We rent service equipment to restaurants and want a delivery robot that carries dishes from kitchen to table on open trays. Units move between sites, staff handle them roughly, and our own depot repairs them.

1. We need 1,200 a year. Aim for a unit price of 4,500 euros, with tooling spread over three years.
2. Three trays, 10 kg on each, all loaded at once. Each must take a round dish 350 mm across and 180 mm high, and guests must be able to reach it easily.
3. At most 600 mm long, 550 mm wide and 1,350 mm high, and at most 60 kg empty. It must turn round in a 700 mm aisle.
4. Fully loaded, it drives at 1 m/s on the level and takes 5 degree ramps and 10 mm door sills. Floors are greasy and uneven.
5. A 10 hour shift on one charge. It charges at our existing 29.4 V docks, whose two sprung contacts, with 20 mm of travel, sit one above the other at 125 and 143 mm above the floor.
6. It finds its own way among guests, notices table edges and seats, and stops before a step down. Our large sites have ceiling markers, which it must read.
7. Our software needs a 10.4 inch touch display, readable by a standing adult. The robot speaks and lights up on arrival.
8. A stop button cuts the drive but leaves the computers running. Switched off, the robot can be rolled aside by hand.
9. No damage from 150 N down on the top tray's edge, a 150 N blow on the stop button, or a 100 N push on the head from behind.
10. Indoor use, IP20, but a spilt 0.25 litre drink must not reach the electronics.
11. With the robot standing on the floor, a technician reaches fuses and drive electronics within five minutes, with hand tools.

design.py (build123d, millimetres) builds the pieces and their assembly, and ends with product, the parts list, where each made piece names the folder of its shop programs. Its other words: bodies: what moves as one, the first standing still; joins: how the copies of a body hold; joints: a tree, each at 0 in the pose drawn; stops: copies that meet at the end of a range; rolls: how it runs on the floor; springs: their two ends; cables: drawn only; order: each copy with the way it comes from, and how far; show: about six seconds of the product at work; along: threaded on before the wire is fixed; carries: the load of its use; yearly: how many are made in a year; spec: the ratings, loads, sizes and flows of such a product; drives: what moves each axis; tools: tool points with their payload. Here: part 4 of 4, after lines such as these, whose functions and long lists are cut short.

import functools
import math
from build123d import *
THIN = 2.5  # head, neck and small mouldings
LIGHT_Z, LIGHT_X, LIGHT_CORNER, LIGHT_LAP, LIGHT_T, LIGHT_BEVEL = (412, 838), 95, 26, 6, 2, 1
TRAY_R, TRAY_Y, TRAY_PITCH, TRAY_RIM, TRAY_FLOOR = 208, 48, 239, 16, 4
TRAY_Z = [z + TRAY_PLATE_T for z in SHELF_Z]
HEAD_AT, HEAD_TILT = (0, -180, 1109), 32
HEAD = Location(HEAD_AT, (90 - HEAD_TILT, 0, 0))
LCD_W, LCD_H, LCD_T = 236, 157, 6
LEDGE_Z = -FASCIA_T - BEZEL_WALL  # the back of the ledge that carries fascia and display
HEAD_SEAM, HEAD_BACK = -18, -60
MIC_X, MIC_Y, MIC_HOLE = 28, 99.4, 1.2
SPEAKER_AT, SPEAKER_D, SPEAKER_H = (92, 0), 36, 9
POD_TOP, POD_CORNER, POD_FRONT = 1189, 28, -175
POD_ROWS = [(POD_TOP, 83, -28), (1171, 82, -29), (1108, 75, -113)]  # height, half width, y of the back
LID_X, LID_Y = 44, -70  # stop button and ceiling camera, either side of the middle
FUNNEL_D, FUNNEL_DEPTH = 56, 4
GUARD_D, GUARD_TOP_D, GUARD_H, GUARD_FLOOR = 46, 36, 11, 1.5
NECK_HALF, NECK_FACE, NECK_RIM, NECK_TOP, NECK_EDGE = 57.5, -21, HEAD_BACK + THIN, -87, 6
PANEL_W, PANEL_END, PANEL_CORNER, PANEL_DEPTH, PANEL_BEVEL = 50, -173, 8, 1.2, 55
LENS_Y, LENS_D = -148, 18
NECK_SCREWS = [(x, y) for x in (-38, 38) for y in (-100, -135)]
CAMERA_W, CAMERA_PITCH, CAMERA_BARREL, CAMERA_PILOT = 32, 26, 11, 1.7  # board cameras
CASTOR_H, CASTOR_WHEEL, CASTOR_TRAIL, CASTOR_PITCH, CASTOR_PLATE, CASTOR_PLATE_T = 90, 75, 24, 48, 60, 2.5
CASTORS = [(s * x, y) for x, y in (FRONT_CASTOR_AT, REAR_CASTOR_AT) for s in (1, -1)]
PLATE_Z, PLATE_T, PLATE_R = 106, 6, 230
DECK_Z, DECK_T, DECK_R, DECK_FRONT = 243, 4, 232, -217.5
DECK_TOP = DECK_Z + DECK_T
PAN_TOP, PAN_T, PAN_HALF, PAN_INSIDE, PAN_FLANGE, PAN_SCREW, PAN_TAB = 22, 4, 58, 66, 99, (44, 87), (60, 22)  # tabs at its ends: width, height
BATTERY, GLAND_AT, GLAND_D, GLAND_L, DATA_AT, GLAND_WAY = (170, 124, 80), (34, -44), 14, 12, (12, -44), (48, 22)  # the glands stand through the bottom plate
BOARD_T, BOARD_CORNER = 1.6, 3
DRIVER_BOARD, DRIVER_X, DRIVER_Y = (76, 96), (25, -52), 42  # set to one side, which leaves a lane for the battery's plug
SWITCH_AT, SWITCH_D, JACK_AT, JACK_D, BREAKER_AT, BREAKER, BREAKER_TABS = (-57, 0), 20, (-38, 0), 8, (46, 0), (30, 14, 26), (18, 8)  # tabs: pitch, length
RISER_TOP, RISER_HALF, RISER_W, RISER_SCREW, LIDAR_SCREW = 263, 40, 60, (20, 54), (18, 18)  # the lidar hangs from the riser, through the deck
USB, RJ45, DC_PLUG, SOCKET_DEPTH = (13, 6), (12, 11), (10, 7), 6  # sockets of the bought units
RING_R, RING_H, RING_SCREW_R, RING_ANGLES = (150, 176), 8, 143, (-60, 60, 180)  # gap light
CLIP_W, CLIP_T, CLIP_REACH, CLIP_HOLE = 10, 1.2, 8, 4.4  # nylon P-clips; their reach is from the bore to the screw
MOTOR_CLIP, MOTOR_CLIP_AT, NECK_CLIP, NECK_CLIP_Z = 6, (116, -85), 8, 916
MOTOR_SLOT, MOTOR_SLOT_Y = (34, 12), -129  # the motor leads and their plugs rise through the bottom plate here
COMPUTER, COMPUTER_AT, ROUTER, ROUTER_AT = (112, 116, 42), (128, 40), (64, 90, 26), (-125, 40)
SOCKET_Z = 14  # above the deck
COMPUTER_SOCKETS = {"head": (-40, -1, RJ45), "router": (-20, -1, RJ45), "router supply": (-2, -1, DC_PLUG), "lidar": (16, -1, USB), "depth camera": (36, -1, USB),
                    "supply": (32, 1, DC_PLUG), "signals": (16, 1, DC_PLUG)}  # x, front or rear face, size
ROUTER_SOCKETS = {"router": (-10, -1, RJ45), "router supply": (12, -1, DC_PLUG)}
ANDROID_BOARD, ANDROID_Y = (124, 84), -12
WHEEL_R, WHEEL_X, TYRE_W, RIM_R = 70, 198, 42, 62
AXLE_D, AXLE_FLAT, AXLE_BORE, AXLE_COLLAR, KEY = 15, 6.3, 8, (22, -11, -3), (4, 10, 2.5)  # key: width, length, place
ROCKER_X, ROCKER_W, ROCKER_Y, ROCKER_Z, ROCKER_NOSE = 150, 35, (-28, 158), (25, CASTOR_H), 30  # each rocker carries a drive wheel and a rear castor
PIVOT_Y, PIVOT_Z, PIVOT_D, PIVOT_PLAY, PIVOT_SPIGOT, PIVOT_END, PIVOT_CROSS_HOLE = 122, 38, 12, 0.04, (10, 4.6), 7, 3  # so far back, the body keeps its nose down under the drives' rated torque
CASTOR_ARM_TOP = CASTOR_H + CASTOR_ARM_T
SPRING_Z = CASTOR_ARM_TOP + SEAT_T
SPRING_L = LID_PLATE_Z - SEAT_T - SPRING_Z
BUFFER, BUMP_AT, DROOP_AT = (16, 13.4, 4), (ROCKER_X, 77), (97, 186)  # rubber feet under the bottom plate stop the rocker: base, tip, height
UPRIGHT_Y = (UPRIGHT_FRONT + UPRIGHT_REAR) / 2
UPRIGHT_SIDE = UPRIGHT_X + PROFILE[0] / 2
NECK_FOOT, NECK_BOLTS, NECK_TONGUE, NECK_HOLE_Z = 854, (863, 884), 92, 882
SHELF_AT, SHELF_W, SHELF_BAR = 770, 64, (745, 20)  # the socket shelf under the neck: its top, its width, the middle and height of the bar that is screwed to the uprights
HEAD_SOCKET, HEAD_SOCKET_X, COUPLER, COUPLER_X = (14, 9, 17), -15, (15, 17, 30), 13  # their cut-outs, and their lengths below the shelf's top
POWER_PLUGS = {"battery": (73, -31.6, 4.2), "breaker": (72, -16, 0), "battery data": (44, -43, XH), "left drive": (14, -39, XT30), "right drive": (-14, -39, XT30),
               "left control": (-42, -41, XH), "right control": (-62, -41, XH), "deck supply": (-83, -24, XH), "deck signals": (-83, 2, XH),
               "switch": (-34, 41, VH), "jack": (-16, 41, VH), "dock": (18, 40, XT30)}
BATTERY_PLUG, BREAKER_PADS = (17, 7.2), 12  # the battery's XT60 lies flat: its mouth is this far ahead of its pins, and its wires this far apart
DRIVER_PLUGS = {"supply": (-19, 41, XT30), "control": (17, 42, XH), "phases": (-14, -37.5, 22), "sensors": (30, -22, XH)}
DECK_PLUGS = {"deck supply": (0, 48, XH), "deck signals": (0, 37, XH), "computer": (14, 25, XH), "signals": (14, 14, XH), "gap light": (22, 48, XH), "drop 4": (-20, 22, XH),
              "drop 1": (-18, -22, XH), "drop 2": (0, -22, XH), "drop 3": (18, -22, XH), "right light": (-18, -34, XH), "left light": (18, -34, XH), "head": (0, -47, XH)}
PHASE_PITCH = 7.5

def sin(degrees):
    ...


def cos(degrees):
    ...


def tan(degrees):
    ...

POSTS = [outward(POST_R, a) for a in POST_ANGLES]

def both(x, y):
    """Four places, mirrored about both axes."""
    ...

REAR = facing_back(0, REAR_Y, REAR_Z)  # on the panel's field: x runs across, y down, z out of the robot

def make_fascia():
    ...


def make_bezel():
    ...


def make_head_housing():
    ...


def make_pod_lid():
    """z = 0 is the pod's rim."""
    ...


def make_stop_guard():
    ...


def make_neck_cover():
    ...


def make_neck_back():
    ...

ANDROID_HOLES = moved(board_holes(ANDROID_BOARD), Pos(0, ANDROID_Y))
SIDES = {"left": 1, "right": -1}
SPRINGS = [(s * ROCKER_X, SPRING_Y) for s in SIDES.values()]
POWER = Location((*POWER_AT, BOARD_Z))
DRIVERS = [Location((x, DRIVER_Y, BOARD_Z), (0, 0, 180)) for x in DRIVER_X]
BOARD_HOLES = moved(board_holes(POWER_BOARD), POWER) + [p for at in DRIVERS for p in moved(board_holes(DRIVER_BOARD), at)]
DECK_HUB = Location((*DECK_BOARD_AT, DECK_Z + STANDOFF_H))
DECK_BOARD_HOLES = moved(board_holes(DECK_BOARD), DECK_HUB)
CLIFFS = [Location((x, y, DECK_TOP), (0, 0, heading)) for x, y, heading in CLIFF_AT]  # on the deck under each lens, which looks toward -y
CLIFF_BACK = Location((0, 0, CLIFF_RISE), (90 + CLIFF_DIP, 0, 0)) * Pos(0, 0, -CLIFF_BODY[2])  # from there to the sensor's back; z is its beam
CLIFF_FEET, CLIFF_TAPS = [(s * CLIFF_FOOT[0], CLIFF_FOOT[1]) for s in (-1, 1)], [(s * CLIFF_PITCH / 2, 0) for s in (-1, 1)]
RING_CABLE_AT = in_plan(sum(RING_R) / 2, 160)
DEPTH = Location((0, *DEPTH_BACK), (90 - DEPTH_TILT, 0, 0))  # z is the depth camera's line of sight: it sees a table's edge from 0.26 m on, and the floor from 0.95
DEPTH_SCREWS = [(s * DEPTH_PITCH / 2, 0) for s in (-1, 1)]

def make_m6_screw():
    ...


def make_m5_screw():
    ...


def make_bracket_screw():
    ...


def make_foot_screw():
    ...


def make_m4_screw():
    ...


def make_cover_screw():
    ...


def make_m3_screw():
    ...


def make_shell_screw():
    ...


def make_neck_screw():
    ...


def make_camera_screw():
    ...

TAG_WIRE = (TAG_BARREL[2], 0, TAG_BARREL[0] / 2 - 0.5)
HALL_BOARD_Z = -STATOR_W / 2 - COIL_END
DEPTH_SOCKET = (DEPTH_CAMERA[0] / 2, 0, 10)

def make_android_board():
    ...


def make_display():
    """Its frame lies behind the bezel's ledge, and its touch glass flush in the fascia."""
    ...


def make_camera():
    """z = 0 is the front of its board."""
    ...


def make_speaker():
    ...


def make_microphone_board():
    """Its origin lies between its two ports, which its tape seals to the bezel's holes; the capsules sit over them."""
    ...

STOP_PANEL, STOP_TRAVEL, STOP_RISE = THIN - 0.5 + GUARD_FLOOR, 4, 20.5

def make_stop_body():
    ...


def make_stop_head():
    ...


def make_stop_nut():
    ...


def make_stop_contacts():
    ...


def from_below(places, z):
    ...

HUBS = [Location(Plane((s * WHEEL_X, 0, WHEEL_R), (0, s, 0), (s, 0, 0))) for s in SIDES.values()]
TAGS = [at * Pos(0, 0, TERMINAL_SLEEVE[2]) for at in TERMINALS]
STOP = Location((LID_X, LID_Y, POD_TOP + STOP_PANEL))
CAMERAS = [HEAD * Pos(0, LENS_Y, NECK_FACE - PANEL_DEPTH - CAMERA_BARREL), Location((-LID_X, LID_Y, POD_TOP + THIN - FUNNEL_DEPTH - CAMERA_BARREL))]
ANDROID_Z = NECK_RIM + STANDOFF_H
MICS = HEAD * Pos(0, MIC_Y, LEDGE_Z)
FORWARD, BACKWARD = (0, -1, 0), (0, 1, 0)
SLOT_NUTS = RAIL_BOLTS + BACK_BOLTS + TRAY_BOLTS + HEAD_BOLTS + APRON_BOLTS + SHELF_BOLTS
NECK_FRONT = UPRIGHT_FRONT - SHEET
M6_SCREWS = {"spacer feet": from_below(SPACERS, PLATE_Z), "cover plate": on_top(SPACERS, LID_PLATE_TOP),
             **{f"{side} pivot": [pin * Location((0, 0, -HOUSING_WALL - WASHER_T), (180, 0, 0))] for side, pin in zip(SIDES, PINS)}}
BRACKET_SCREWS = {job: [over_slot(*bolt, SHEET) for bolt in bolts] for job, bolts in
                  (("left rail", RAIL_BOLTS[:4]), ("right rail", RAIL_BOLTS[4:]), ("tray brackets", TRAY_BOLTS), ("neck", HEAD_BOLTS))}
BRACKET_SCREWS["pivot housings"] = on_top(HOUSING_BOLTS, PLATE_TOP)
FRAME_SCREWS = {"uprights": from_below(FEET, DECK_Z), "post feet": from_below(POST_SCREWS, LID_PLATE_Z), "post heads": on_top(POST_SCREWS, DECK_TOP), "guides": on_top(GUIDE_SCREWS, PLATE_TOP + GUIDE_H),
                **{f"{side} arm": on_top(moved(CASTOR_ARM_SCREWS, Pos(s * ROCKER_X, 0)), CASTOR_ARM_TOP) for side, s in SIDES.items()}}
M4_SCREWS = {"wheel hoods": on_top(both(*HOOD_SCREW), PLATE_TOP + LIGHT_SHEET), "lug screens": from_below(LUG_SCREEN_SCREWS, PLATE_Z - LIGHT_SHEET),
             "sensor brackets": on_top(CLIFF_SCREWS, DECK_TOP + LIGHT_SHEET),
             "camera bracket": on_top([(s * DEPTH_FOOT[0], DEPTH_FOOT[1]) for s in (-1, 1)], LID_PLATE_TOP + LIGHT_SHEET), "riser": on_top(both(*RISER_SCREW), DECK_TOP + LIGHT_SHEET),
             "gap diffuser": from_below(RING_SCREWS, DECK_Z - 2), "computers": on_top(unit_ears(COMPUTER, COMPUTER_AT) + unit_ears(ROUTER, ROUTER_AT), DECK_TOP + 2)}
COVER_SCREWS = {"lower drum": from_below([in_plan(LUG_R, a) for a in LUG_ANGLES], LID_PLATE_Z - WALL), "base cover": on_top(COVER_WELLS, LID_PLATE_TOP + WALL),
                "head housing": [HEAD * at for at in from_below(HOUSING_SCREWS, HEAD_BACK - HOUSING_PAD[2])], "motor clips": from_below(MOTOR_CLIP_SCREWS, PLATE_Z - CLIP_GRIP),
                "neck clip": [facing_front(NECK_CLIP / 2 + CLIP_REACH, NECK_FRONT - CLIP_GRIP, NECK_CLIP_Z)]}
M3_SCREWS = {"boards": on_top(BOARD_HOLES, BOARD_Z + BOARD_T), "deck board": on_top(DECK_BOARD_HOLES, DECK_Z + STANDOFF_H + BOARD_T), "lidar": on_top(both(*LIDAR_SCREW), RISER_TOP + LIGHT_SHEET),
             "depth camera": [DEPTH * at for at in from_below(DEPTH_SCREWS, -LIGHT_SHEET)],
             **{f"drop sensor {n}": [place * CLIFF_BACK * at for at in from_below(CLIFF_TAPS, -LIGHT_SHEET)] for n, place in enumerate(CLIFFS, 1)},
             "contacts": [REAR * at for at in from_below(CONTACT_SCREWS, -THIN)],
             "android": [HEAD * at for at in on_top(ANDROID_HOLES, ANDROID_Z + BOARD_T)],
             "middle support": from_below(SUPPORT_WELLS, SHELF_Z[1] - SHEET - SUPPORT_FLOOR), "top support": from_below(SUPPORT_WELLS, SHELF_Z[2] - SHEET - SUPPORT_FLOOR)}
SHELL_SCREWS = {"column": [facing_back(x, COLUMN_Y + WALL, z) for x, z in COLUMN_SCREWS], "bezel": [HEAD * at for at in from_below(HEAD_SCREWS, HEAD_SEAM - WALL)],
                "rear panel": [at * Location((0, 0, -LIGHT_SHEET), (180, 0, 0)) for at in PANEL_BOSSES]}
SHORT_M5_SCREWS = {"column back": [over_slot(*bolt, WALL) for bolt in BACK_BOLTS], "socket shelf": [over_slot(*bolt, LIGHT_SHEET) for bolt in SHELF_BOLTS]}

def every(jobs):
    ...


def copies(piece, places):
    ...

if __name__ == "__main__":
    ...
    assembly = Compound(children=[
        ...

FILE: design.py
        *copies(make_neck_screw(), [HEAD * at for at in from_below(NECK_SCREWS, HEAD_BACK)]),  # Neck screw
        HEAD * make_neck_cover(),  # Neck cover-1
        HEAD * make_neck_back(),  # Neck back-1
        *copies(make_camera(), CAMERAS),  # Camera
        *copies(make_camera_screw(), [camera * at for camera in CAMERAS for at in from_below([(-CAMERA_PITCH / 2, 0), (CAMERA_PITCH / 2, 0)], -BOARD_T)]),  # Camera screw
        HEAD * make_head_housing(),  # Head housing-1
        HEAD * make_bezel(),  # Bezel-1
        HEAD * make_fascia(),  # Fascia-1
        HEAD * Pos(0, 0, LEDGE_Z) * make_display(),  # Display-1
        HEAD * Pos(0, ANDROID_Y, ANDROID_Z) * make_android_board(),  # Android board-1
        MICS * make_microphone_board(),  # Microphone board-1
        *copies(make_speaker(), [HEAD * Pos(s * SPEAKER_AT[0], SPEAKER_AT[1], NECK_RIM) for s in SIDES.values()]),  # Speaker
        Location((0, 0, POD_TOP)) * make_pod_lid(),  # Pod lid-1
        STOP * Pos(0, 0, -GUARD_FLOOR) * make_stop_guard(),  # Stop guard-1
        STOP * make_stop_body(),  # Emergency stop button body-1
        STOP * make_stop_head(),  # Emergency stop button head-1
        STOP * make_stop_nut(),  # Emergency stop button nut-1
        STOP * make_stop_contacts(),  # Emergency stop button contacts-1
        *copies(make_m6_screw(), every(M6_SCREWS)),  # M6 screw with thread lock
        *copies(make_bracket_screw(), every(BRACKET_SCREWS)),  # Bracket screw with thread lock
        *copies(make_foot_screw(), every(FRAME_SCREWS)),  # Frame screw with thread lock
        *copies(make_m5_screw(), every(SHORT_M5_SCREWS)),  # M5 screw
        *copies(make_cover_screw(), every(COVER_SCREWS)),  # Cover screw
        *copies(make_m4_screw(), every(M4_SCREWS)),  # M4 screw
        *copies(make_m3_screw(), every(M3_SCREWS)),  # M3 screw
        *copies(make_shell_screw(), every(SHELL_SCREWS)),  # Shell screw
    ])


# ---------------------------------------------------------------- the product

def made(name, material, finish, **more):
    return {name: {"folder": name.lower().replace(" ", "_"), "material": material, "finish": finish, **more}}


def unit(name, bought, material, finish, grams, **more):
    return {name: {"bought": bought, "material": material, "finish": finish, "grams": grams, **more}}


def thread(male, d, pitch, start, end):
    return {"male": male, "d": d, "pitch": pitch, "from": list(start), "to": list(end)}


def numbered(name, *numbers):
    return [f"{name}-{n}" for n in numbers]


def span(name, first, last):
    return numbered(name, *range(first, last + 1))


def job(name, jobs, which):
    """The copies of the screws of one job."""
    names = list(jobs)
    before = sum(len(jobs[k]) for k in names[:names.index(which)])
    return span(name, before + 1, before + len(jobs[which]))


M6 = functools.partial(job, "M6 screw with thread lock", M6_SCREWS)
M5 = functools.partial(job, "Bracket screw with thread lock", BRACKET_SCREWS)
FRAME = functools.partial(job, "Frame screw with thread lock", FRAME_SCREWS)
SHORT_M5 = functools.partial(job, "M5 screw", SHORT_M5_SCREWS)
COVER = functools.partial(job, "Cover screw", COVER_SCREWS)
M4 = functools.partial(job, "M4 screw", M4_SCREWS)
M3 = functools.partial(job, "M3 screw", M3_SCREWS)
SHELL = functools.partial(job, "Shell screw", SHELL_SCREWS)


def put(what, way=None, travel=30):
    step = {"put": [what] if isinstance(what, str) else what}
    return {**step, "from": [round(v, 4) for v in way], "travel": travel} if way else step


def built(name, steps, way, travel):
    """A group that is built aside, and then put in."""
    return [{"group": name, "steps": steps}, put("@" + name, way, travel)]


ABOVE, BELOW = (0, 0, 1), (0, 0, -1)
OUT_OF_SCREEN, BEHIND_SCREEN = (0, -cos(HEAD_TILT), sin(HEAD_TILT)), (0, cos(HEAD_TILT), -sin(HEAD_TILT))


def castor(n):
    return put([f"Castor {part}-{n}" for part in ("plate", "fork", "wheel")], BELOW, 60)


def drive_steps(side, s, n):
    """One rocker in its housing, with its hub motor and its castor. The hub shell is let down over the stator in a guided press, as the magnets pull it."""
    out, back, one = (s, 0, 0), (-s, 0, 0), lambda *names: [f"{name}-{n}" for name in names]
    first, second = 2 * n - 1, 2 * n
    cover = [put(one("Hub cover")), put(one("Cover bearing inner ring", "Cover bearing outer ring"), out), put(one("Shaft seal"), back), put(one("Encoder ring"), out)]
    shell = [put(one("Hub shell")), put(one("Tyre"), out, 50), put(one("Shell bearing inner ring", "Shell bearing outer ring"), back, 60), put(one("Motor rotor"), back, 60)]
    hub = [put(one("Axle")), put([f"Stator key-{n}", f"Lead sleeve-{first}"], ABOVE), put(f"Lead sleeve-{second}", BELOW), put(one("Motor stator", "Stator winding", "Hall and encoder board"), out, 50),
           *built(f"{side} hub cover", cover, back, 70), *built(f"{side} hub shell", shell, out, 60), put(span("Hub screw with thread lock", 6 * n - 5, 6 * n), back)]
    return [put(one("Rocker")), put(f"Bush-{first}", out), put(f"Bush-{second}", back),
            *built(f"{side} pivot housing", [put(one("Pivot housing")), put(one("Dowel", "Diamond pin"), ABOVE)], FORWARD, 180),
            put(one("Pivot pin"), out, 70), put(one("Pivot washer"), back), put(M6(f"{side} pivot"), back), put(one("Castor arm"), ABOVE), put(FRAME(f"{side} arm"), ABOVE),
            castor(n + 2), put(span("Rear castor screw with thread lock", 4 * n - 3, 4 * n), BELOW, 100),
            *built(f"{side} hub motor", hub, out, 50), put(span("Axle set screw with thread lock", first, second), ABOVE)]


def support_steps(name, n):
    return [put(f"Support cover-{n}", BELOW, 80), put(M3(name), BELOW, 50)]


def sensor_steps(n):
    behind = -Plane(CLIFFS[n - 1] * CLIFF_BACK).z_dir
    return built(f"drop sensor {n}", [put(f"Drop sensor-{n}"), put(f"Sensor bracket-{n}", behind), put(M3(f"drop sensor {n}"), behind)], ABOVE, 60)


DRAWER_STANDOFFS, DECK_STANDOFFS = span("Low standoff", 1, len(BOARD_HOLES)), span("Standoff", 1, len(DECK_BOARD_HOLES))
HEAD_STANDOFFS = span("Standoff", len(DECK_BOARD_HOLES) + 1, len(DECK_BOARD_HOLES) + len(ANDROID_HOLES))
panel_steps = [put("Rear panel-1"), put(span("Charge contact", 1, 2), BACKWARD), put(M3("contacts"), FORWARD),
               *[put(span(name, 1, 2), FORWARD) for name in ("Terminal sleeve", "Ring tag", "Lock washer", "Terminal screw")],
               put(["Power switch-1", "Charge jack-1", "Circuit breaker-1"], BACKWARD, 50), put("Jack nut-1", FORWARD)]
drawer_steps = [put("Drawer-1"), put(DRAWER_STANDOFFS, BELOW), put(["Power board-1", *span("Motor driver board", 1, 2)], ABOVE, 60), put(M3("boards"), ABOVE),
                *built("rear panel", panel_steps, BACKWARD, 60), put(SHELL("rear panel"), FORWARD)]
shelf_steps = [put("Socket shelf-1"), put(["Head socket-1", "Ethernet coupler-1"], ABOVE, 40)]
plate_steps = [put("Cover plate-1"), put(span("Post", 1, 4), ABOVE), put(FRAME("post feet"), BELOW)]
lidar_steps = [put("Lidar riser-1"), put("Lidar-1", BELOW), put(M3("lidar"), ABOVE)]
BEHIND_DEPTH = -Plane(DEPTH).z_dir
depth_steps = [put("Depth camera-1"), put("Camera bracket-1", BEHIND_DEPTH), put(M3("depth camera"), BEHIND_DEPTH)]
deck_steps = [put("Upper deck-1"), put(DECK_STANDOFFS, BELOW), put("Grommet-1", ABOVE), put(span("Upright", 1, 2), ABOVE), put(FRAME("uprights"), BELOW), put(span("Slot nut", 1, len(SLOT_NUTS)), ABOVE, 700),
              put(span("Deck rail", 1, 2), BACKWARD, 400), put(span("Rail screw with thread lock", 1, 4), BELOW), put(M5("left rail"), (1, 0, 0)), put(M5("right rail"), (-1, 0, 0)),
              put("Side light-1", (1, 0, 0)), put("Side light-2", (-1, 0, 0)),
              *built("gap light", [put("Gap diffuser-1"), put("Gap light-1", ABOVE)], BELOW, 30), put(M4("gap diffuser"), BELOW),
              put(["Navigation computer-1", "Router-1"], ABOVE, 120), put(M4("computers"), ABOVE, 60), put("Deck board-1", ABOVE, 100), put(M3("deck board"), ABOVE),
              *[step for n in range(1, len(CLIFFS) + 1) for step in sensor_steps(n)], put(M4("sensor brackets"), ABOVE)]
lid_steps = [put("Pod lid-1"), put("Camera-2", BELOW), put(span("Camera screw", 3, 4), BELOW), put("Stop guard-1", ABOVE),
             put(["Emergency stop button body-1", "Emergency stop button head-1"], ABOVE), put("Emergency stop button nut-1", BELOW), put("Emergency stop button contacts-1", BELOW)]

housing_steps = [put("Head housing-1"), put(span("Speaker", 1, 2), OUT_OF_SCREEN, 60), *built("pod lid", lid_steps, ABOVE, 60)]
bezel_steps = [put("Bezel-1"), put("Fascia-1", OUT_OF_SCREEN), put(["Display-1", "Microphone board-1"], BEHIND_SCREEN)]
head_steps = [put("Neck bracket-1"), put(["Neck grommet-1", "Harness clip-1"], FORWARD), put(COVER("neck clip"), FORWARD),
              put(HEAD_STANDOFFS, BEHIND_SCREEN), put("Android board-1", OUT_OF_SCREEN), put(M3("android"), OUT_OF_SCREEN),
              *built("head housing", housing_steps, BEHIND_SCREEN, 70), put(COVER("head housing"), BEHIND_SCREEN),
              *built("neck", [put("Neck cover-1"), put("Camera-1", BEHIND_SCREEN, 50), put(span("Camera screw", 1, 2), BEHIND_SCREEN, 40)], OUT_OF_SCREEN, 70),
              put("Neck back-1", BEHIND_SCREEN), put(span("Neck screw", 1, 4), BEHIND_SCREEN), *built("screen", bezel_steps, OUT_OF_SCREEN, 40), put(SHELL("bezel"), BEHIND_SCREEN, 60)]
order = [put("Bottom plate-1"), put(span("Buffer", 1, 4), BELOW), put(span("Spacer", 1, 4), ABOVE), put(M6("spacer feet"), BELOW), put(span("Drawer guide", 1, 2), ABOVE), put(FRAME("guides"), ABOVE),
         put(span("Wheel hood", 1, 2), ABOVE), put(M4("wheel hoods"), ABOVE),
         put(span("Castor block", 1, 2), BELOW), castor(1), castor(2), put(span("Front castor screw with thread lock", 1, 8), BELOW, 120),
         *[step for n, (side, s) in enumerate(SIDES.items(), 1) for step in built(f"{side} drive", drive_steps(side, s, n), BELOW, 150)], put(M5("pivot housings"), ABOVE),
         put(span("Motor lead clip", 1, 2), BELOW), put(COVER("motor clips"), BELOW),
         *built("battery", [put("Belly pan-1"), put("Battery-1", ABOVE, 100), put("Battery pad-1", ABOVE)], BELOW, 120), put(span("Pan screw with thread lock", 1, 4), BELOW, 100),
         put(span("Spring seat", 1, 2), ABOVE, 70), put(span("Suspension spring", 1, 2), ABOVE, 80), put(span("Spring seat", 3, 4), ABOVE),
         *built("cover plate", plate_steps, ABOVE, 30), put(M6("cover plate"), ABOVE), *built("depth camera", depth_steps, ABOVE, 130), put(M4("camera bracket"), ABOVE),
         *built("lower drum", [put("Lower drum-1"), put("Bottom band-1", BELOW)], BELOW, 180), put(COVER("lower drum"), BELOW, 160),
         put(span("Lug screen", 1, 4), BELOW, 120), put(M4("lug screens"), BELOW, 120),
         *built("base cover", [put("Base cover-1"), put("Sensor window-1", BACKWARD)], ABOVE, 130), put(COVER("base cover"), ABOVE, 50),
         *built("deck", deck_steps, ABOVE, 40), put(FRAME("post heads"), ABOVE), *built("lidar", lidar_steps, ABOVE, 140), put(M4("riser"), ABOVE, 100),
         *built("drawer", drawer_steps, BACKWARD, 270), put(span("Drawer screw", 1, 2), BACKWARD),
         put("Upper drum-1", ABOVE, 700), put([*span("Side hatch plug", 1, 2), "Lidar hatch plug-1"], ABOVE), put("Apron-1", FORWARD, 50), put(span("Apron screw", 1, 2), FORWARD),
         put("Column back-1", ABOVE, 700), put(SHORT_M5("column back"), BACKWARD), *built("socket shelf", shelf_steps, FORWARD, 60), put(SHORT_M5("socket shelf"), FORWARD),
         *built("head", head_steps, FORWARD, 120), put(M5("neck"), FORWARD),
         *built("column front", [put("Column front-1"), put(span("Side diffuser", 1, 2), BACKWARD)], FORWARD, 70), put(SHELL("column"), BACKWARD, 70),
         put(span("Tray bracket", 1, 2), BACKWARD), put(M5("tray brackets"), BACKWARD), *support_steps("middle support", 1), *support_steps("top support", 2),
         put(span("Tray plate", 1, 2), ABOVE), put(span("Tray", 1, 3), ABOVE), put(span("Tray screw", 1, 12), ABOVE), put(span("Tray mat", 1, 3), ABOVE)]


def lead(d, colour, *corners, moves=None):
    """A cable along straights with bends of 3.3 d. moves: a body, and the corner from which on the cable lies on it."""
    corners = [Vector(c) for c in corners]
    ways = [(b - a).normalized() for a, b in zip(corners, corners[1:])]
    stops = [(0, corners[0], ways[0])]
    for k, (corner, before, after) in enumerate(zip(corners[1:], ways, ways[1:]), 1):
        cut = 3.3 * d * tan(before.get_angle(after) / 2)
        stops += [(k, corner - before * cut, before), (k, corner + after * cut, after)]
    stops.append((len(ways), corners[-1], ways[-1]))
    body = lambda k: moves[0] if moves and k >= moves[1] else "chassis"
    return {"d": d, "finish": f"{colour} rubber", "through": [[body(k), [round(v, 1) for v in at], [round(v, 3) for v in way]] for k, at, way in stops]}


def beside(corners, offset):
    """The corners of a wire that keeps its place in a bundle; the offset holds at the first corner."""
    corners, offset = [Vector(c) for c in corners], Vector(offset)
    ways, own = [(b - a).normalized() for a, b in zip(corners, corners[1:])], [corners[0] + offset]
    for corner, before, after in zip(corners[1:], ways, ways[1:]):
        mitred = offset - before * (offset.dot(before + after) / before.dot(before + after))
        own.append(corner + mitred)
        offset = mitred - after * mitred.dot(after)
    return own + [corners[-1] + offset]


def twin(d, colours, across, *corners):
    """Two wires side by side. across: from the one to the other, where they start."""
    return [lead(d, colour, *beside(corners, Vector(across) * s / 2)) for s, colour in zip((1, -1), colours)]


def in_frame(frame, *points):
    return [(frame * Pos(*p)).position for p in points]


def plug(board, place, z, dx=0, dy=0):
    """From a plug on a board straight up to z."""
    x, y, high = place
    return in_frame(board, (x + dx, y + dy, BOARD_T + high), (x + dx, y + dy, z - board.position.Z))


def power(name, z, dx=0, dy=0):
    return plug(POWER, POWER_PLUGS[name], z, dx, dy)


def deck(name, z, *via):
    """From a plug on the deck board up to z, and on at that height."""
    return [*plug(DECK_HUB, DECK_PLUGS[name], z), *[(x, y, z) for x, y in via]]


def up_post(n, low, high, out=0, across=0):
    return in_frame(POSTS[n], (out, across, low), (out, across, high))


def socket(at, size, sockets, name, z=None):
    """From the floor of a unit's socket out past its plug, and from there up to z."""
    x, face, _ = sockets[name]
    floor, clear = [(at[0] + x, at[1] + face * (size[1] / 2 + out), DECK_TOP + SOCKET_Z) for out in (-SOCKET_DEPTH, 30)]
    return [floor, clear] + ([(clear[0], clear[1] + face * 26, z)] if z else [])


computer = functools.partial(socket, COMPUTER_AT, COMPUTER, COMPUTER_SOCKETS)
router = functools.partial(socket, ROUTER_AT, ROUTER, ROUTER_SOCKETS)


def up_neck(start, x, dy=0):
    """From a socket on the shelf, through the neck bracket's grommet and clip, and up the neck."""
    clip, neck = NECK_FRONT - CLIP_T - NECK_CLIP / 2 + dy, in_frame(HEAD, (x, -140, -45 - dy))[0]
    knee, y = neck.Z - (neck.Y - clip) / tan(HEAD_TILT), UPRIGHT_Y + dy
    return [(start + x, y, SHELF_AT - SOCKET_DEPTH), (start + x, y, SHELF_AT + 25), (x, y, NECK_HOLE_Z - 45), (x, y, NECK_HOLE_Z - 14 + dy), (x, clip - 7, NECK_HOLE_Z + 9 + dy), (x, clip, NECK_CLIP_Z - 8), (x, clip, knee), neck]


def to_shelf(x, size, z):
    """Up between the uprights, into a socket on the shelf."""
    return [(x, UPRIGHT_Y, z), (x, UPRIGHT_Y, SHELF_AT - size[2] + SOCKET_DEPTH)]


def drive_cables(side, s, n):
    """A motor's three phase wires and its sensor cable run unbroken from its coils and sensor board, out of the axle, through a slack loop and a clip,
    and by a bight ahead of the drawer, which lets that out, to its driver."""
    board, hub, rocker, lead_hole = DRIVERS[n], HUBS[n], f"{side} rocker", sum(AXLE_COLLAR[1:]) / 2
    (x, y), clip, high = MOTOR_CLIP_AT, PLATE_Z - CLIP_T - MOTOR_CLIP / 2, 148
    trunk = [(s * a, b, c) for a, b, c in ((ROCKER_X, 0, WHEEL_R), (x - 10, 0, WHEEL_R), (x - 10, -22, 50), (x - 4, y + 42, 50), (x, y + 22, clip), (x, MOTOR_SLOT_Y, clip),
                                           (x, MOTOR_SLOT_Y, high), (x, -178, high), (18, -178, high))] + [(DRIVER_X[n], y, high) for y in (-40, 45)]

    def wire(d, colour, place, inside, end):
        corners = [*end, *beside(trunk, (0, s * place[0], place[1]))[:0:-1], *in_frame(hub, *inside)]
        return lead(d, colour, *corners, moves=(rocker, len(end) + len(trunk) - 3))

    phases = [wire(1.6, colour, (k * 1.62, -1.4), [(k * 1.62, -1.4, lead_hole), (k * 1.62, -22.5, lead_hole), (k * 1.62, -30, -12.4), (k * 1.62, -34.2, -12.4)],
                   plug(board, DRIVER_PLUGS["phases"], high, k * PHASE_PITCH)) for k, colour in zip((-1, 0, 1), ("yellow", "green", "blue"))]
    sensors = wire(2.5, "grey", (0, 0.7), [(0, 0.7, lead_hole + 1.1), (0, 28.3, lead_hole + 1.1), (0, 28.3, HALL_BOARD_Z)], plug(board, DRIVER_PLUGS["sensors"], 144))
    return [*phases, sensors]


def to_panel(d, colour, name, dx, z, *places):
    return lead(d, colour, *power(name, z, dx), *in_frame(REAR, *places))


def to_contact(colour, dx, tag, *via):
    return lead(2, colour, *power("dock", 149, dx), *in_frame(tag * Pos(TAG_WIRE), *via, (10, 0, 0), (0, 0, 0)))


def to_deck(name, out, low, high, *loop):
    """One of the two leads from the drawer to the deck board: a loop that lets the drawer out, and the post at the right rear."""
    return lead(5, "black", *power(name, 147), *loop, *up_post(0, low, high, out), *deck(name, high)[::-1])


def to_drop_sensor(n, z, *via):
    return lead(2.5, "grey", *deck(f"drop {n}", z, *via), *in_frame(CLIFFS[n - 1] * CLIFF_BACK, (0, 0, -16), (0, 0, 0)))


def to_stop(k, dx, dy):
    """The two wires of one of the stop button's contacts."""
    x, z = LID_X + 4.4 * dx, POD_TOP + STOP_PANEL - 34
    way = [*up_neck(HEAD_SOCKET_X, 0, dy), *in_frame(HEAD, (14 + 2 * dx, -90, -45), (28 + 2 * dx, -62, -22), (x, 45, -22), (x, 62, -46))]
    return [lead(1.3, ("yellow", "orange")[k], *beside(way, (0.7 * s, 0, 0)), (x, LID_Y + 6.65 * s, z - 9), (x, LID_Y + 6.65 * s, z)) for s in (-1, 1)]


def to_side_light(side, s):
    out = s * (UPRIGHT_SIDE + 7.5)
    return lead(2.5, "white", *deck(f"{side} light", 298, (s * 60, 85), (s * 60, -112), (s * 78, -132), (out, -170), (out, UPRIGHT_Y)), (out, UPRIGHT_Y, 370), (s * STRIP_FOOT, UPRIGHT_Y, LIGHT_Z[0]))


# Supply rails
#   BAT  25.2 V, 30 A, on single cores of 4 mm2: battery, through the circuit breaker in the rear panel, which also isolates it.
#        Charged at 29.4 V, 3.5 A from the dock contacts or the jack, through a diode and a 5 A blade fuse.
#   MOT  25.2 V, 2 x 15 A for seconds, 2 x 6.3 A rated: BAT through the drive relay, which closes once a small relay and resistors have charged the drivers' capacitors.
#        A diode across it gives braking current back to the battery when it is open. Each driver has a 15 A blade fuse and two cores of 1.5 mm2.
#   12 V 4 A: step-down converter behind a 5 A blade fuse and the power switch, with a resettable fuse for each of: navigation computer and router; head; lights; relays, drivers and drop sensors.
# Loads and inputs
#   Each hub motor: three phases from its driver board, each with a shunt; Hall sensors and encoder to the same board. It brakes and holds electrically, and rolls free when switched off.
#   Stop button: one contact feeds both relays' coils. The other feeds the enable line, without which gates on the drivers lock the high sides off, and the low sides brake. The computers stay on.
#   A charger in the jack pulls the enable line down. So does the deck board, as soon as one of the four drop sensors loses the floor or its lead; the robot is then drawn back by hand.
#   The drop sensors and the signals "docked" and "plugged in" also go to the navigation computer.
#   Lidar and depth camera: USB to the navigation computer, which reaches the drivers and the battery's monitor by CAN, and the router and head by Ethernet.
#   Display, cameras, microphones and speakers: the Android board. Lights: 12 V from the deck board, which passes on the
#   Android board's data line to the two addressable strips. There is no fan.
# Base, deck and head are wired apart. The two leads in the post are plugged at the deck board before the upper drum goes on, and at the drawer before it is pushed home;
# the head's leads are plugged at the socket shelf before the column front goes on. Only the motors' leads get their plugs after they are threaded through the axles.
SOCKETS_LOW, SOCKETS_HIGH, SOCKETS_TOP = ANDROID_Y - ANDROID_BOARD[1] / 2, ANDROID_Y + ANDROID_BOARD[1] / 2, ANDROID_Z + BOARD_T + 8
STRIP_FOOT, GLAND_TOP = UPRIGHT_SIDE + 1.5, PAN_TOP + BATTERY[2] + GLAND_L
BATTERY_END = power("battery", 0, 0, -BATTERY_PLUG[0])[0]
cables = [
    *twin(4.4, ("black", "red"), (BATTERY_PLUG[1], 0, 0), BATTERY_END, (BATTERY_END.X, -135, BATTERY_END.Z), (GLAND_AT[0] - 6, -135, 128), (GLAND_AT[0], -90, 132), (*GLAND_AT, 132), (*GLAND_AT, GLAND_TOP)),
    lead(2.5, "grey", (*DATA_AT, GLAND_TOP), (*DATA_AT, 140), (DATA_AT[0], -150, 140), (66, -150, 140), (66, 88, 140), *power("battery data", 140)[::-1]),
    *[lead(4.4, "red", *power("breaker", z, 0, -k * BREAKER_PADS / 2), (66 + 6 * k, 150, z), *in_frame(REAR, *[(BREAKER_AT[0] + k * BREAKER_TABS[0] / 2, 0, -BREAKER[2] - BREAKER_TABS[1] - out) for out in (12, 0)]))
      for k, z in ((-1, 136), (1, 143))],
    *[cable for n, (side, s) in enumerate(SIDES.items()) for cable in drive_cables(side, s, n)],
    *twin(3, ("red", "black"), (0, 3.2, 0), *power("left drive", 151), (58, 100, 151), (58, 25, 151), *plug(DRIVERS[0], DRIVER_PLUGS["supply"], 151)[::-1]),
    *twin(3, ("red", "black"), (3.2, 0, 0), *power("right drive", 151), (-18, 30, 151), *plug(DRIVERS[1], DRIVER_PLUGS["supply"], 151)[::-1]),
    lead(3, "grey", *power("left control", 140), (-22, 92, 140), (-22, 30, 140), *plug(DRIVERS[0], DRIVER_PLUGS["control"], 140)[::-1]),
    lead(3, "grey", *power("right control", 140), *plug(DRIVERS[1], DRIVER_PLUGS["control"], 140)[::-1]),
    to_contact("black", 2.5, TAGS[0], (10, 6, 16)), to_contact("red", -2.5, TAGS[1], (-9, 24, 18), (-2, 5, 17), (10, 0, 14)),
    *[to_panel(1.8, colour, "jack", k * 2, 151 + k, *[(JACK_AT[0], -k * 2, z) for z in (-21, -13)]) for colour, k in (("red", 1), ("black", -1))],
    *[to_panel(1.8, "black", "switch", k * 2, 151 + k, *[(SWITCH_AT[0], -k * 3.5, z) for z in (-29, -22)]) for k in (1, -1)],
    to_deck("deck supply", -5, 138, 290, (-112, 100, 147), (-112, 44, 142), (-151, 44, 138)),
    to_deck("deck signals", 5, 126, 283, (-120, 128, 147), (-120, 44, 126), (-160, 44, 126)),
    lead(4, "black", *deck("computer", 280, (120, 175)), *computer("supply", 280)[::-1]),
    lead(3, "grey", *deck("signals", 276, (62, 141), (118, 164)), *computer("signals", 276)[::-1]),
    to_drop_sensor(1, 308, (-58, 98), (-58, -108), (-84, -108)), to_drop_sensor(2, 315, (50, 100), (50, -100)), to_drop_sensor(3, 308, (58, 98), (58, -108), (84, -108)), to_drop_sensor(4, 276, (-34, 126)),
    *[to_side_light(side, s) for side, s in SIDES.items()],
    *twin(1.4, ("red", "black"), (1, 1.3, 0), *deck("gap light", 288, RING_CABLE_AT), (*RING_CABLE_AT, DECK_Z - RING_H + 3)),
    lead(6, "black", *deck("head", 298, (-49, 70), (-49, -125)), *to_shelf(HEAD_SOCKET_X, HEAD_SOCKET, 298)),
    lead(4, "black", *up_neck(HEAD_SOCKET_X, -2), *in_frame(HEAD, (-12, -80, -45), (-12, SOCKETS_LOW, -42))),
    *to_stop(0, -1, -2.7), *to_stop(1, 1, 2.7),
    lead(3.5, "black", (0, 0, RISER_TOP - SOCKET_DEPTH), (0, 0, 304), (40, -70, 304), (120, -90, 304), *computer("lidar", 284)[::-1]),
    lead(3.5, "black", *in_frame(DEPTH * Pos(DEPTH_SOCKET), (-SOCKET_DEPTH, 0, 0), (26, 0, 0)), (92, -198, 136), (156, -164, 136), *up_post(2, 136, 276), *computer("depth camera", 276)[::-1]),
    lead(4, "blue", *computer("router", 276), (80, -104, 276), (-100, -104, 276), *router("router", 276)[::-1]),
    lead(2.5, "black", *computer("router supply", 284), (-90, -74, 284), *router("router supply", 284)[::-1]),
    lead(4, "blue", *computer("head", 290), (60, -98, 290), (COUPLER_X, -108, 290), *to_shelf(COUPLER_X, COUPLER, 290)),
    lead(4, "blue", *up_neck(COUPLER_X - 2, 2), *in_frame(HEAD, (0, -80, -45), (0, SOCKETS_LOW, -42))),
    lead(3, "grey", *in_frame(HEAD, (-20, SOCKETS_HIGH - 5, SOCKETS_TOP), (-20, SOCKETS_HIGH - 5, -22), (-20, -25, -22), (-20, -25, LEDGE_Z - LCD_T))),
    lead(2, "black", *in_frame(HEAD, (-24, SOCKETS_LOW, -41), (-24, -118, -41), (-8, LENS_Y + CAMERA_W / 2 - 3, NECK_FACE - PANEL_DEPTH - CAMERA_BARREL - BOARD_T))),
    lead(2, "black", *in_frame(HEAD, (-LID_X, SOCKETS_HIGH, -41), (-LID_X, 70, -41)), (-LID_X, LID_Y - 8, 1158), (-LID_X, LID_Y - 8, POD_TOP + THIN - FUNNEL_DEPTH - CAMERA_BARREL - BOARD_T)),
    *twin(1.4, ("white", "black"), (1.5, 0, 0), *in_frame(HEAD, (0, SOCKETS_HIGH, -41), (0, 60, -41), (0, MIC_Y - 6, -22), (0, MIC_Y - 6, LEDGE_Z - BOARD_T))),
    *[wire for s in SIDES.values() for wire in twin(1.4, ("red", "black"), (0, 0.8, 1.3), *in_frame(HEAD, (s * 48, SOCKETS_HIGH - 5, -41), (s * 75, SOCKETS_HIGH - 10, -41), (s * SPEAKER_AT[0], 4, NECK_RIM + SPEAKER_H)))],
]

WHITE, DARK, BLACK, ZINC = "white plastic", "#3a3a3c plastic", "#1c1c1e plastic", "zinc steel"
CASTOR = "low swivel castor, top plate 60 x 60, 75 x 24 polyurethane, 90 high, 60 kg"
MOTOR = "frameless outer-rotor torque motor 112 x 22, 27 slots, 30 poles, 24 V 150 W, 5 N m, Hall sensors and 1024-line encoder"
STOP_BUTTON = "emergency stop button 16 mm, 31 mm low head, twist release, 2 NC"
pieces = {
    **made("Bottom plate", "mild steel S235", ZINC), **made("Cover plate", "mild steel S235", ZINC), **made("Upper deck", "mild steel S235", "white paint"),
    **made("Wheel hood", "aluminium 5052-H32", "aluminium"), **made("Lug screen", "mild steel S235", ZINC),
    **made("Belly pan", "mild steel S235", ZINC), **made("Battery pad", "foam", "black foam"), **made("Drawer", "mild steel S235", ZINC), **made("Drawer guide", "aluminium 6063-T6", "aluminium"),
    **made("Sensor bracket", "mild steel S235", ZINC), **made("Socket shelf", "mild steel S235", ZINC), **made("Deck board", "FR4", "green"),
    **made("Lidar riser", "mild steel S235", ZINC), **made("Camera bracket", "mild steel S235", ZINC), **made("Deck rail", "mild steel S235", ZINC),
    **made("Tray bracket", "mild steel S235", ZINC), **made("Neck bracket", "mild steel S235", ZINC), **made("Upright", "aluminium 6063-T6", "aluminium"),
    **made("Spacer", "free-cutting steel 11SMnPb30", ZINC), **made("Post", "aluminium 6063-T6", "#d4d4d6 paint"), **made("Castor block", "aluminium 6061-T6", "aluminium"),
    **made("Rocker", "aluminium 6061-T6", "aluminium"), **made("Castor arm", "structural steel S355", ZINC), **made("Pivot housing", "structural steel S355", ZINC), **made("Pivot pin", "stainless steel 303", "stainless steel"),
    **made("Suspension spring", "spring steel", "blackened steel"), **made("Spring seat", "acetal (POM)", WHITE),
    **made("Axle", "steel C45", "blackened steel"), **made("Hub shell", "aluminium A380", "aluminium"),
    **made("Hub cover", "aluminium A380", "aluminium"), **made("Tyre", "rubber NBR", "#4a4a4a rubber"),
    **made("Power board", "FR4", "green"), **made("Motor driver board", "FR4", "green"), **made("Rear panel", "ABS V0", DARK), **made("Charge contact", "brass C260", "nickel"),
    **made("Lower drum", "ABS", WHITE), **made("Bottom band", "rubber EPDM", "#555557 rubber"), **made("Base cover", "ABS", WHITE), **made("Sensor window", "PC", "#121214 plastic"),
    **made("Gap diffuser", "PC", "#7fb4ff plastic"), **made("Upper drum", "ABS", WHITE), **made("Apron", "ABS", WHITE),
    **made("Column front", "ABS", WHITE), **made("Column back", "ABS", WHITE), **made("Side diffuser", "PC", "#b455f0 plastic"),
    **made("Tray", "ABS", "#2a2a2c plastic"), **made("Tray mat", "silicone", "#1c1c1e rubber"), **made("Support cover", "ABS", "#2a2a2c plastic"),
    **made("Tray plate", "aluminium 5052-H32", "#2a2a2c paint"), **made("Side hatch plug", "rubber EPDM", "black rubber"), **made("Lidar hatch plug", "rubber EPDM", "black rubber"),
    **made("Neck cover", "ABS", DARK), **made("Neck back", "ABS", DARK), **made("Head housing", "ABS", DARK), **made("Bezel", "ABS", DARK),
    **made("Pod lid", "ABS", DARK), **made("Stop guard", "ABS", BLACK),
    **unit("Castor plate", CASTOR, "zinc steel", ZINC, 95), **unit("Castor fork", CASTOR, "zinc steel", ZINC, 130), **unit("Castor wheel", CASTOR, "polyurethane", "grey", 85),
    **unit("Motor stator", MOTOR, "electrical steel", "dark grey steel", 690), **unit("Stator winding", MOTOR, "copper", "copper", 290), **unit("Hall and encoder board", MOTOR, "FR4", "green", 4),
    **unit("Motor rotor", MOTOR, "steel ring with neodymium magnets", "nickel", 300),
    **unit("Encoder ring", "magnetic encoder ring 50 x 43 x 5", "ferrite", "#4a3428 plastic", 9),
    **unit("Shaft seal", "rotary shaft seal 17 x 30 x 7, type A, nbr", "rubber", "black rubber", 7.4),
    **unit("Grommet", "push-in grommet, hole 10, bore 6, panel 4", "rubber", "black rubber", 0.5), **unit("Lead sleeve", "silicone sleeving 5 x 0.5", "silicone", "white rubber", 0.1),
    **unit("Neck grommet", "push-in grommet, hole 26, bore 21, panel 4", "rubber", "black rubber", 2),
    **unit("Motor lead clip", "nylon P-clip 6 mm, 10 wide, M4, black", "pa6", BLACK, 0.65, flexible=True), **unit("Harness clip", "nylon P-clip 8 mm, 10 wide, M4, black", "pa6", BLACK, 0.75, flexible=True),
    **unit("Stator key", "parallel key DIN6885 A 4 x 4 x 10, steel C45", "steel C45", "bright steel", 1.15),
    **unit("Bush", "flanged sintered bush 12 x 18 x 12, flange 24 x 3", "sintered bronze", "bronze", 15.1),
    **unit("Diamond pin", "diamond locating pin 5 x 10, press-fit shank r6, hardened steel", "steel C45", "bright steel", 1.1),
    **unit("Pivot washer", "large or penny washer ISO7093 M6, 18 x 1.6, zinc steel", "mild steel", ZINC, 2.8),
    **unit("Circuit breaker", "thermal circuit breaker with on-off rocker, snap-in, cut-out 30 x 14, 32 V 30 A", "pa6", BLACK, 20),
    **unit("Drop sensor", "laser time-of-flight distance sensor, 0.05 to 2 m, 10 ms, NPN output that conducts while it sees the floor, 12 V 0.3 W", "PC", BLACK, 9,
           threads=[thread(False, 3, 0.5, (x, y, 0), (x, y, 6)) for x, y in CLIFF_TAPS]),
    **unit("Terminal sleeve", "round spacer M3 x 5, bore 3.2, outside 6, brass, tinned", "brass", "tin", 0.85), **unit("Ring tag", "insulated crimp ring tag for M3 and 1 mm2", "copper, tinned", "tin", 0.5),
    **unit("Lock washer", "spring lock washer M3, DIN 127 B, 3.1 x 6.2 x 0.8", "spring steel", ZINC, 0.14),
    **unit("Head socket", "keyed and latched wire-to-wire connector, 8 ways at 3.0, snap-in panel housing, 5 A", "pa6", BLACK, 2.5),
    **unit("Ethernet coupler", "RJ45 coupler, snap-in, socket at both ends", "pa6", BLACK, 7),
    **unit("Battery", "lithium-ion battery pack 25.2 V 20 Ah, 40 A, with protection board, thermistor and CAN", "PVC", "#2458b8 plastic", 3100),
    **unit("Lidar", "360 degree lidar scanner, 5 V 2 W", "PC", BLACK, 190, threads=[thread(False, 3, 0.5, (x, y, 0), (x, y, 6)) for x, y in both(*LIDAR_SCREW)]),
    **unit("Depth camera", "wide-angle depth camera 70 x 20 x 20, field 100 x 75 degrees, USB 5 V 2 W", "aluminium", "aluminium", 50, threads=[thread(False, 3, 0.5, (x, y, 0), (x, y, 6)) for x, y in DEPTH_SCREWS]),
    **unit("Navigation computer", "passively cooled industrial computer, 12 V 12 W", "aluminium", "black paint", 750),
    **unit("Router", "Wi-Fi and 4G router with two aerials, 12 V 3 W", "ABS", BLACK, 190),
    **unit("Android board", "Android main board with audio amplifier, 12 V 5 W", "FR4", "green", 110),
    **made("Fascia", "acrylic", "#0c0c0e plastic"), **unit("Display", "10.4 inch capacitive touch LCD module with foam tape, 12 V 5 W", "glass", "#9db8d0 plastic", 450),
    **unit("Camera", "USB board camera 32 x 32, 5 V 0.5 W", "FR4", "#15151c plastic", 14), **unit("Microphone board", "two-microphone board, 3.3 V", "FR4", "green", 3),
    **unit("Speaker", "loudspeaker 36 x 9, 4 ohm, 3 W", "steel", BLACK, 18),
    **unit("Side light", "addressable RGB LED strip, self-adhesive, 12 V 3 W", "polyimide", WHITE, 10), **unit("Gap light", "blue LED ring, self-adhesive, 12 V 3 W", "FR4", WHITE, 25),
    **unit("Emergency stop button body", STOP_BUTTON, "pa6", BLACK, 6, threads=[thread(True, 16, 1, (0, 0, -9.5), (0, 0, -0.5))]),
    **unit("Emergency stop button head", STOP_BUTTON, "pa6", "red plastic", 6), **unit("Emergency stop button contacts", STOP_BUTTON, "pa6", "grey plastic", 5),
    **unit("Emergency stop button nut", STOP_BUTTON, "pa6", "grey plastic", 1.5, threads=[thread(False, 16, 1, (0, 0, -STOP_PANEL - 4), (0, 0, -STOP_PANEL))]),
    **unit("Power switch", "latching push switch, snap-in, hole 20, on-off, 6 A", "pa6", BLACK, 6),
    **unit("Slot nut", "T-slot nut for profile, slot 5, M5, drop-in with ball, steel", "mild steel", ZINC, 2.2, threads=[thread(False, 5, 0.8, (0, 0, 0.8), (0, 0, -3.7))]),
    **{name: {"bought": standard} for name, standard in {
        "Cover bearing inner ring": "BEARING 6003", "Cover bearing outer ring": "BEARING 6003", "Shell bearing inner ring": "BEARING 6001", "Shell bearing outer ring": "BEARING 6001",
        "Charge jack": "JACK 5.5x2.1", "Jack nut": "ISO4035 M8x1", "Standoff": "STANDOFF M3x10", "Low standoff": "STANDOFF M3x6", "Dowel": "ISO2338 5x10", "Buffer": "FOOT 16x4",
        "M6 screw with thread lock": "ISO7380 M6x12", "Front castor screw with thread lock": "ISO7380 M6x25", "Rear castor screw with thread lock": "ISO7380 M6x8", "Bracket screw with thread lock": "ISO7380 M5x10",
        "M5 screw": "ISO7380 M5x8", "Cover screw": "ISO7380 M4x8", "Neck screw": "TAPPING 3.5x16", "Frame screw with thread lock": "ISO7380 M5x20", "Apron screw": "ISO10642 M5x12",
        "M4 screw": "ISO7380 M4x6", "Rail screw with thread lock": "ISO7380 M4x8", "Tray screw": "ISO10642 M4x16", "M3 screw": "ISO7045 M3x6", "Hub screw with thread lock": "ISO4762 M3x8",
        "Pan screw with thread lock": "ISO7380 M5x8", "Drawer screw": "ISO7380 M4x12", "Terminal screw": "ISO7045 M3x10",
        "Axle set screw with thread lock": "ISO4026 M6x12", "Shell screw": "TAPPING 3.5x13", "Camera screw": "TAPPING 2.2x6.5"}.items()},
}


def stop_angle(buffer_at):
    """How far a rocker turns until its castor arm meets the far edge of a buffer."""
    reach, arm, buffer = abs(buffer_at[1] - PIVOT_Y) + BUFFER[1] / 2, CASTOR_ARM_TOP - PIVOT_Z, PLATE_Z - BUFFER[2] - PIVOT_Z
    return round(math.degrees(math.acos(arm / math.hypot(buffer, reach)) - math.atan2(reach, buffer)), 1)


BUMP, DROOP = stop_angle(BUMP_AT), stop_angle(DROOP_AT)
bodies, joints, joins, stops, springs, drives = {"chassis": ["Bottom plate-1"]}, [], [], [], [], []
for n, (side, s) in enumerate(SIDES.items(), 1):
    rocker, wheel, pair = f"{side} rocker", f"{side} wheel", (2 * n - 1, 2 * n)
    bodies[rocker] = [f"{name}-{n}" for name in ("Rocker", "Castor arm", "Spring seat", "Axle", "Stator key", "Motor stator", "Stator winding", "Hall and encoder board", "Cover bearing inner ring", "Shell bearing inner ring")] \
        + [copy for name in ("Bush", "Lead sleeve", "Axle set screw with thread lock") for copy in numbered(name, *pair)] \
        + FRAME(f"{side} arm") + [f"Castor plate-{n + 2}"] + span("Rear castor screw with thread lock", 4 * n - 3, 4 * n)
    bodies[wheel] = [f"{name}-{n}" for name in ("Hub shell", "Hub cover", "Tyre", "Motor rotor", "Encoder ring", "Shaft seal", "Cover bearing outer ring", "Shell bearing outer ring")] \
        + span("Hub screw with thread lock", 6 * n - 5, 6 * n)
    joints += [{"name": f"{side} suspension", "type": "hinge", "on": "chassis", "moves": rocker, "at": [s * ROCKER_X, PIVOT_Y, PIVOT_Z], "axis": [-1, 0, 0], "range": [-DROOP, BUMP]},
               {"name": wheel, "type": "hinge", "on": rocker, "moves": wheel, "at": [s * WHEEL_X, 0, WHEEL_R], "axis": [1, 0, 0]}]
    stops += [{"joint": f"{side} suspension", "at": angle, "between": [f"Castor arm-{n}", f"Buffer-{k}"]} for angle, k in zip((BUMP, -DROOP), pair)]
    springs.append({"copy": f"Suspension spring-{n}", "from": [rocker, [*SPRINGS[n - 1], SPRING_Z]], "to": ["chassis", [*SPRINGS[n - 1], SPRING_Z + SPRING_L]]})
    drives.append({"joint": wheel, "by": [f"Motor stator-{n}", f"Motor rotor-{n}"], "rated": 5, "peak": 12, "speed": 982, "brake": False})
    joins += [[f"{a}-{k}", b, how] for k in pair for a, b, how in (
        ("Bush", f"Rocker-{n}", "press"), ("Lead sleeve", f"Axle-{n}", "glue"), ("Buffer", "Bottom plate-1", "glue"))]
    joins += [[f"{a}-{n}", f"{b}-{n}", how] for a, b, how in (
        ("Motor stator", "Axle", "press"), ("Stator key", "Axle", "press"), ("Cover bearing outer ring", "Hub cover", "press"), ("Shell bearing outer ring", "Hub shell", "press"),
        ("Dowel", "Pivot housing", "press"), ("Diamond pin", "Pivot housing", "press"), ("Shaft seal", "Hub cover", "press"), ("Motor rotor", "Hub shell", "glue"), ("Encoder ring", "Hub cover", "glue"), ("Tyre", "Hub shell", "overmould"))]

for n, ((x, y), carrier) in enumerate(zip(CASTORS, ("chassis", "chassis", "left rocker", "right rocker")), 1):
    bodies[f"castor fork {n}"], bodies[f"castor wheel {n}"] = [f"Castor fork-{n}"], [f"Castor wheel-{n}"]
    joints += [{"name": f"castor swivel {n}", "type": "hinge", "on": carrier, "moves": f"castor fork {n}", "at": [x, y, CASTOR_H], "axis": [0, 0, 1]},
               {"name": f"castor roll {n}", "type": "hinge", "on": f"castor fork {n}", "moves": f"castor wheel {n}", "at": [x, y + CASTOR_TRAIL, CASTOR_WHEEL / 2], "axis": [1, 0, 0]}]
# The stop button latches when it is down and is let go by a twist; only its stroke is a joint
bodies["stop button"] = ["Emergency stop button head-1"]
joints.append({"name": "stop button", "type": "slide", "on": "chassis", "moves": "stop button", "at": [LID_X, LID_Y, POD_TOP + STOP_PANEL + STOP_RISE], "axis": [0, 0, -1], "range": [0, STOP_TRAVEL]})
joins += [[copy, sheet, "press"] for sheet, standoffs in (("Drawer-1", DRAWER_STANDOFFS), ("Upper deck-1", DECK_STANDOFFS), ("Neck bracket-1", HEAD_STANDOFFS)) for copy in standoffs]
joins += [[copy, "Socket shelf-1", "snap"] for copy in ("Head socket-1", "Ethernet coupler-1")]
joins += [[copy, "Upper drum-1", "snap"] for copy in ("Side hatch plug-1", "Side hatch plug-2", "Lidar hatch plug-1")] + [["Circuit breaker-1", "Rear panel-1", "snap"]]
joins += [[f"Tray mat-{n}", f"Tray-{n}", "rests"] for n in (1, 2, 3)] + [["Power switch-1", "Rear panel-1", "snap"], ["Grommet-1", "Upper deck-1", "snap"], ["Neck grommet-1", "Neck bracket-1", "snap"]]
joins += [[a, b, "glue"] for a, b in (
    ("Bottom band-1", "Lower drum-1"), ("Sensor window-1", "Base cover-1"), ("Gap light-1", "Gap diffuser-1"), ("Side light-1", "Upright-1"), ("Side light-2", "Upright-2"),
    ("Side diffuser-1", "Column front-1"), ("Side diffuser-2", "Column front-1"), ("Fascia-1", "Bezel-1"), ("Display-1", "Bezel-1"), ("Microphone board-1", "Bezel-1"),
    ("Speaker-1", "Head housing-1"), ("Speaker-2", "Head housing-1"), ("Pod lid-1", "Head housing-1"), ("Battery pad-1", "Battery-1"))]

swivels = lambda angle: {f"castor swivel {n}": angle for n in range(1, 5)}
product = {
    "name": "Three-tray restaurant delivery robot",
    "yearly": 1200,
    "pieces": pieces,
    "bodies": bodies,
    "joins": joins,
    "joints": joints,
    "stops": stops,
    "springs": springs,
    "drives": drives,
    "rolls": {"along": [0, -1, 0], "wheels": [[f"{side} wheel", f"Tyre-{n}"] for n, side in enumerate(SIDES, 1)] + [[f"castor roll {n}", f"Castor wheel-{n}"] for n in range(1, 5)]},
    "tools": [{"on": f"Tray-{n}", "at": [0, TRAY_Y, z + TRAY_FLOOR], "payload_kg": 10} for n, z in enumerate(TRAY_Z, 1)],
    "carries": [{"on": [f"Tray-{n}"], "newtons": 100} for n in (1, 2, 3)],
    "cables": cables,
    "order": order,
    "show": [{"light": True, "seconds": 0.5}, {"move": {"roll": 700}, "seconds": 2.2}, {"move": swivels(180), "seconds": 0.7}, {"move": {"roll": 0}, "seconds": 2.2},
             {"move": {"stop button": STOP_TRAVEL}, "seconds": 0.4}],
    "spec": {"grams": 50000,
             "volts": 25.2, "watts": 50, "run_hours": 10, "ip": 20,
             "loads": [{"on": "Tray-3", "newtons": 150, "way": [0, 0, -1], "at": [0, TRAY_Y + TRAY_R - 10, TRAY_Z[2] + TRAY_FLOOR]},  # a guest leans on a tray
                       {"on": "Stop guard-1", "newtons": 150, "way": [0, 0, -1], "at": [LID_X, LID_Y, POD_TOP + STOP_PANEL]},  # a blow on the stop button
                       {"on": "Head housing-1", "newtons": 100, "way": [0, -1, 0], "at": [0, POD_ROWS[1][2], POD_ROWS[1][0]]}]},  # the robot is pushed by its head
}
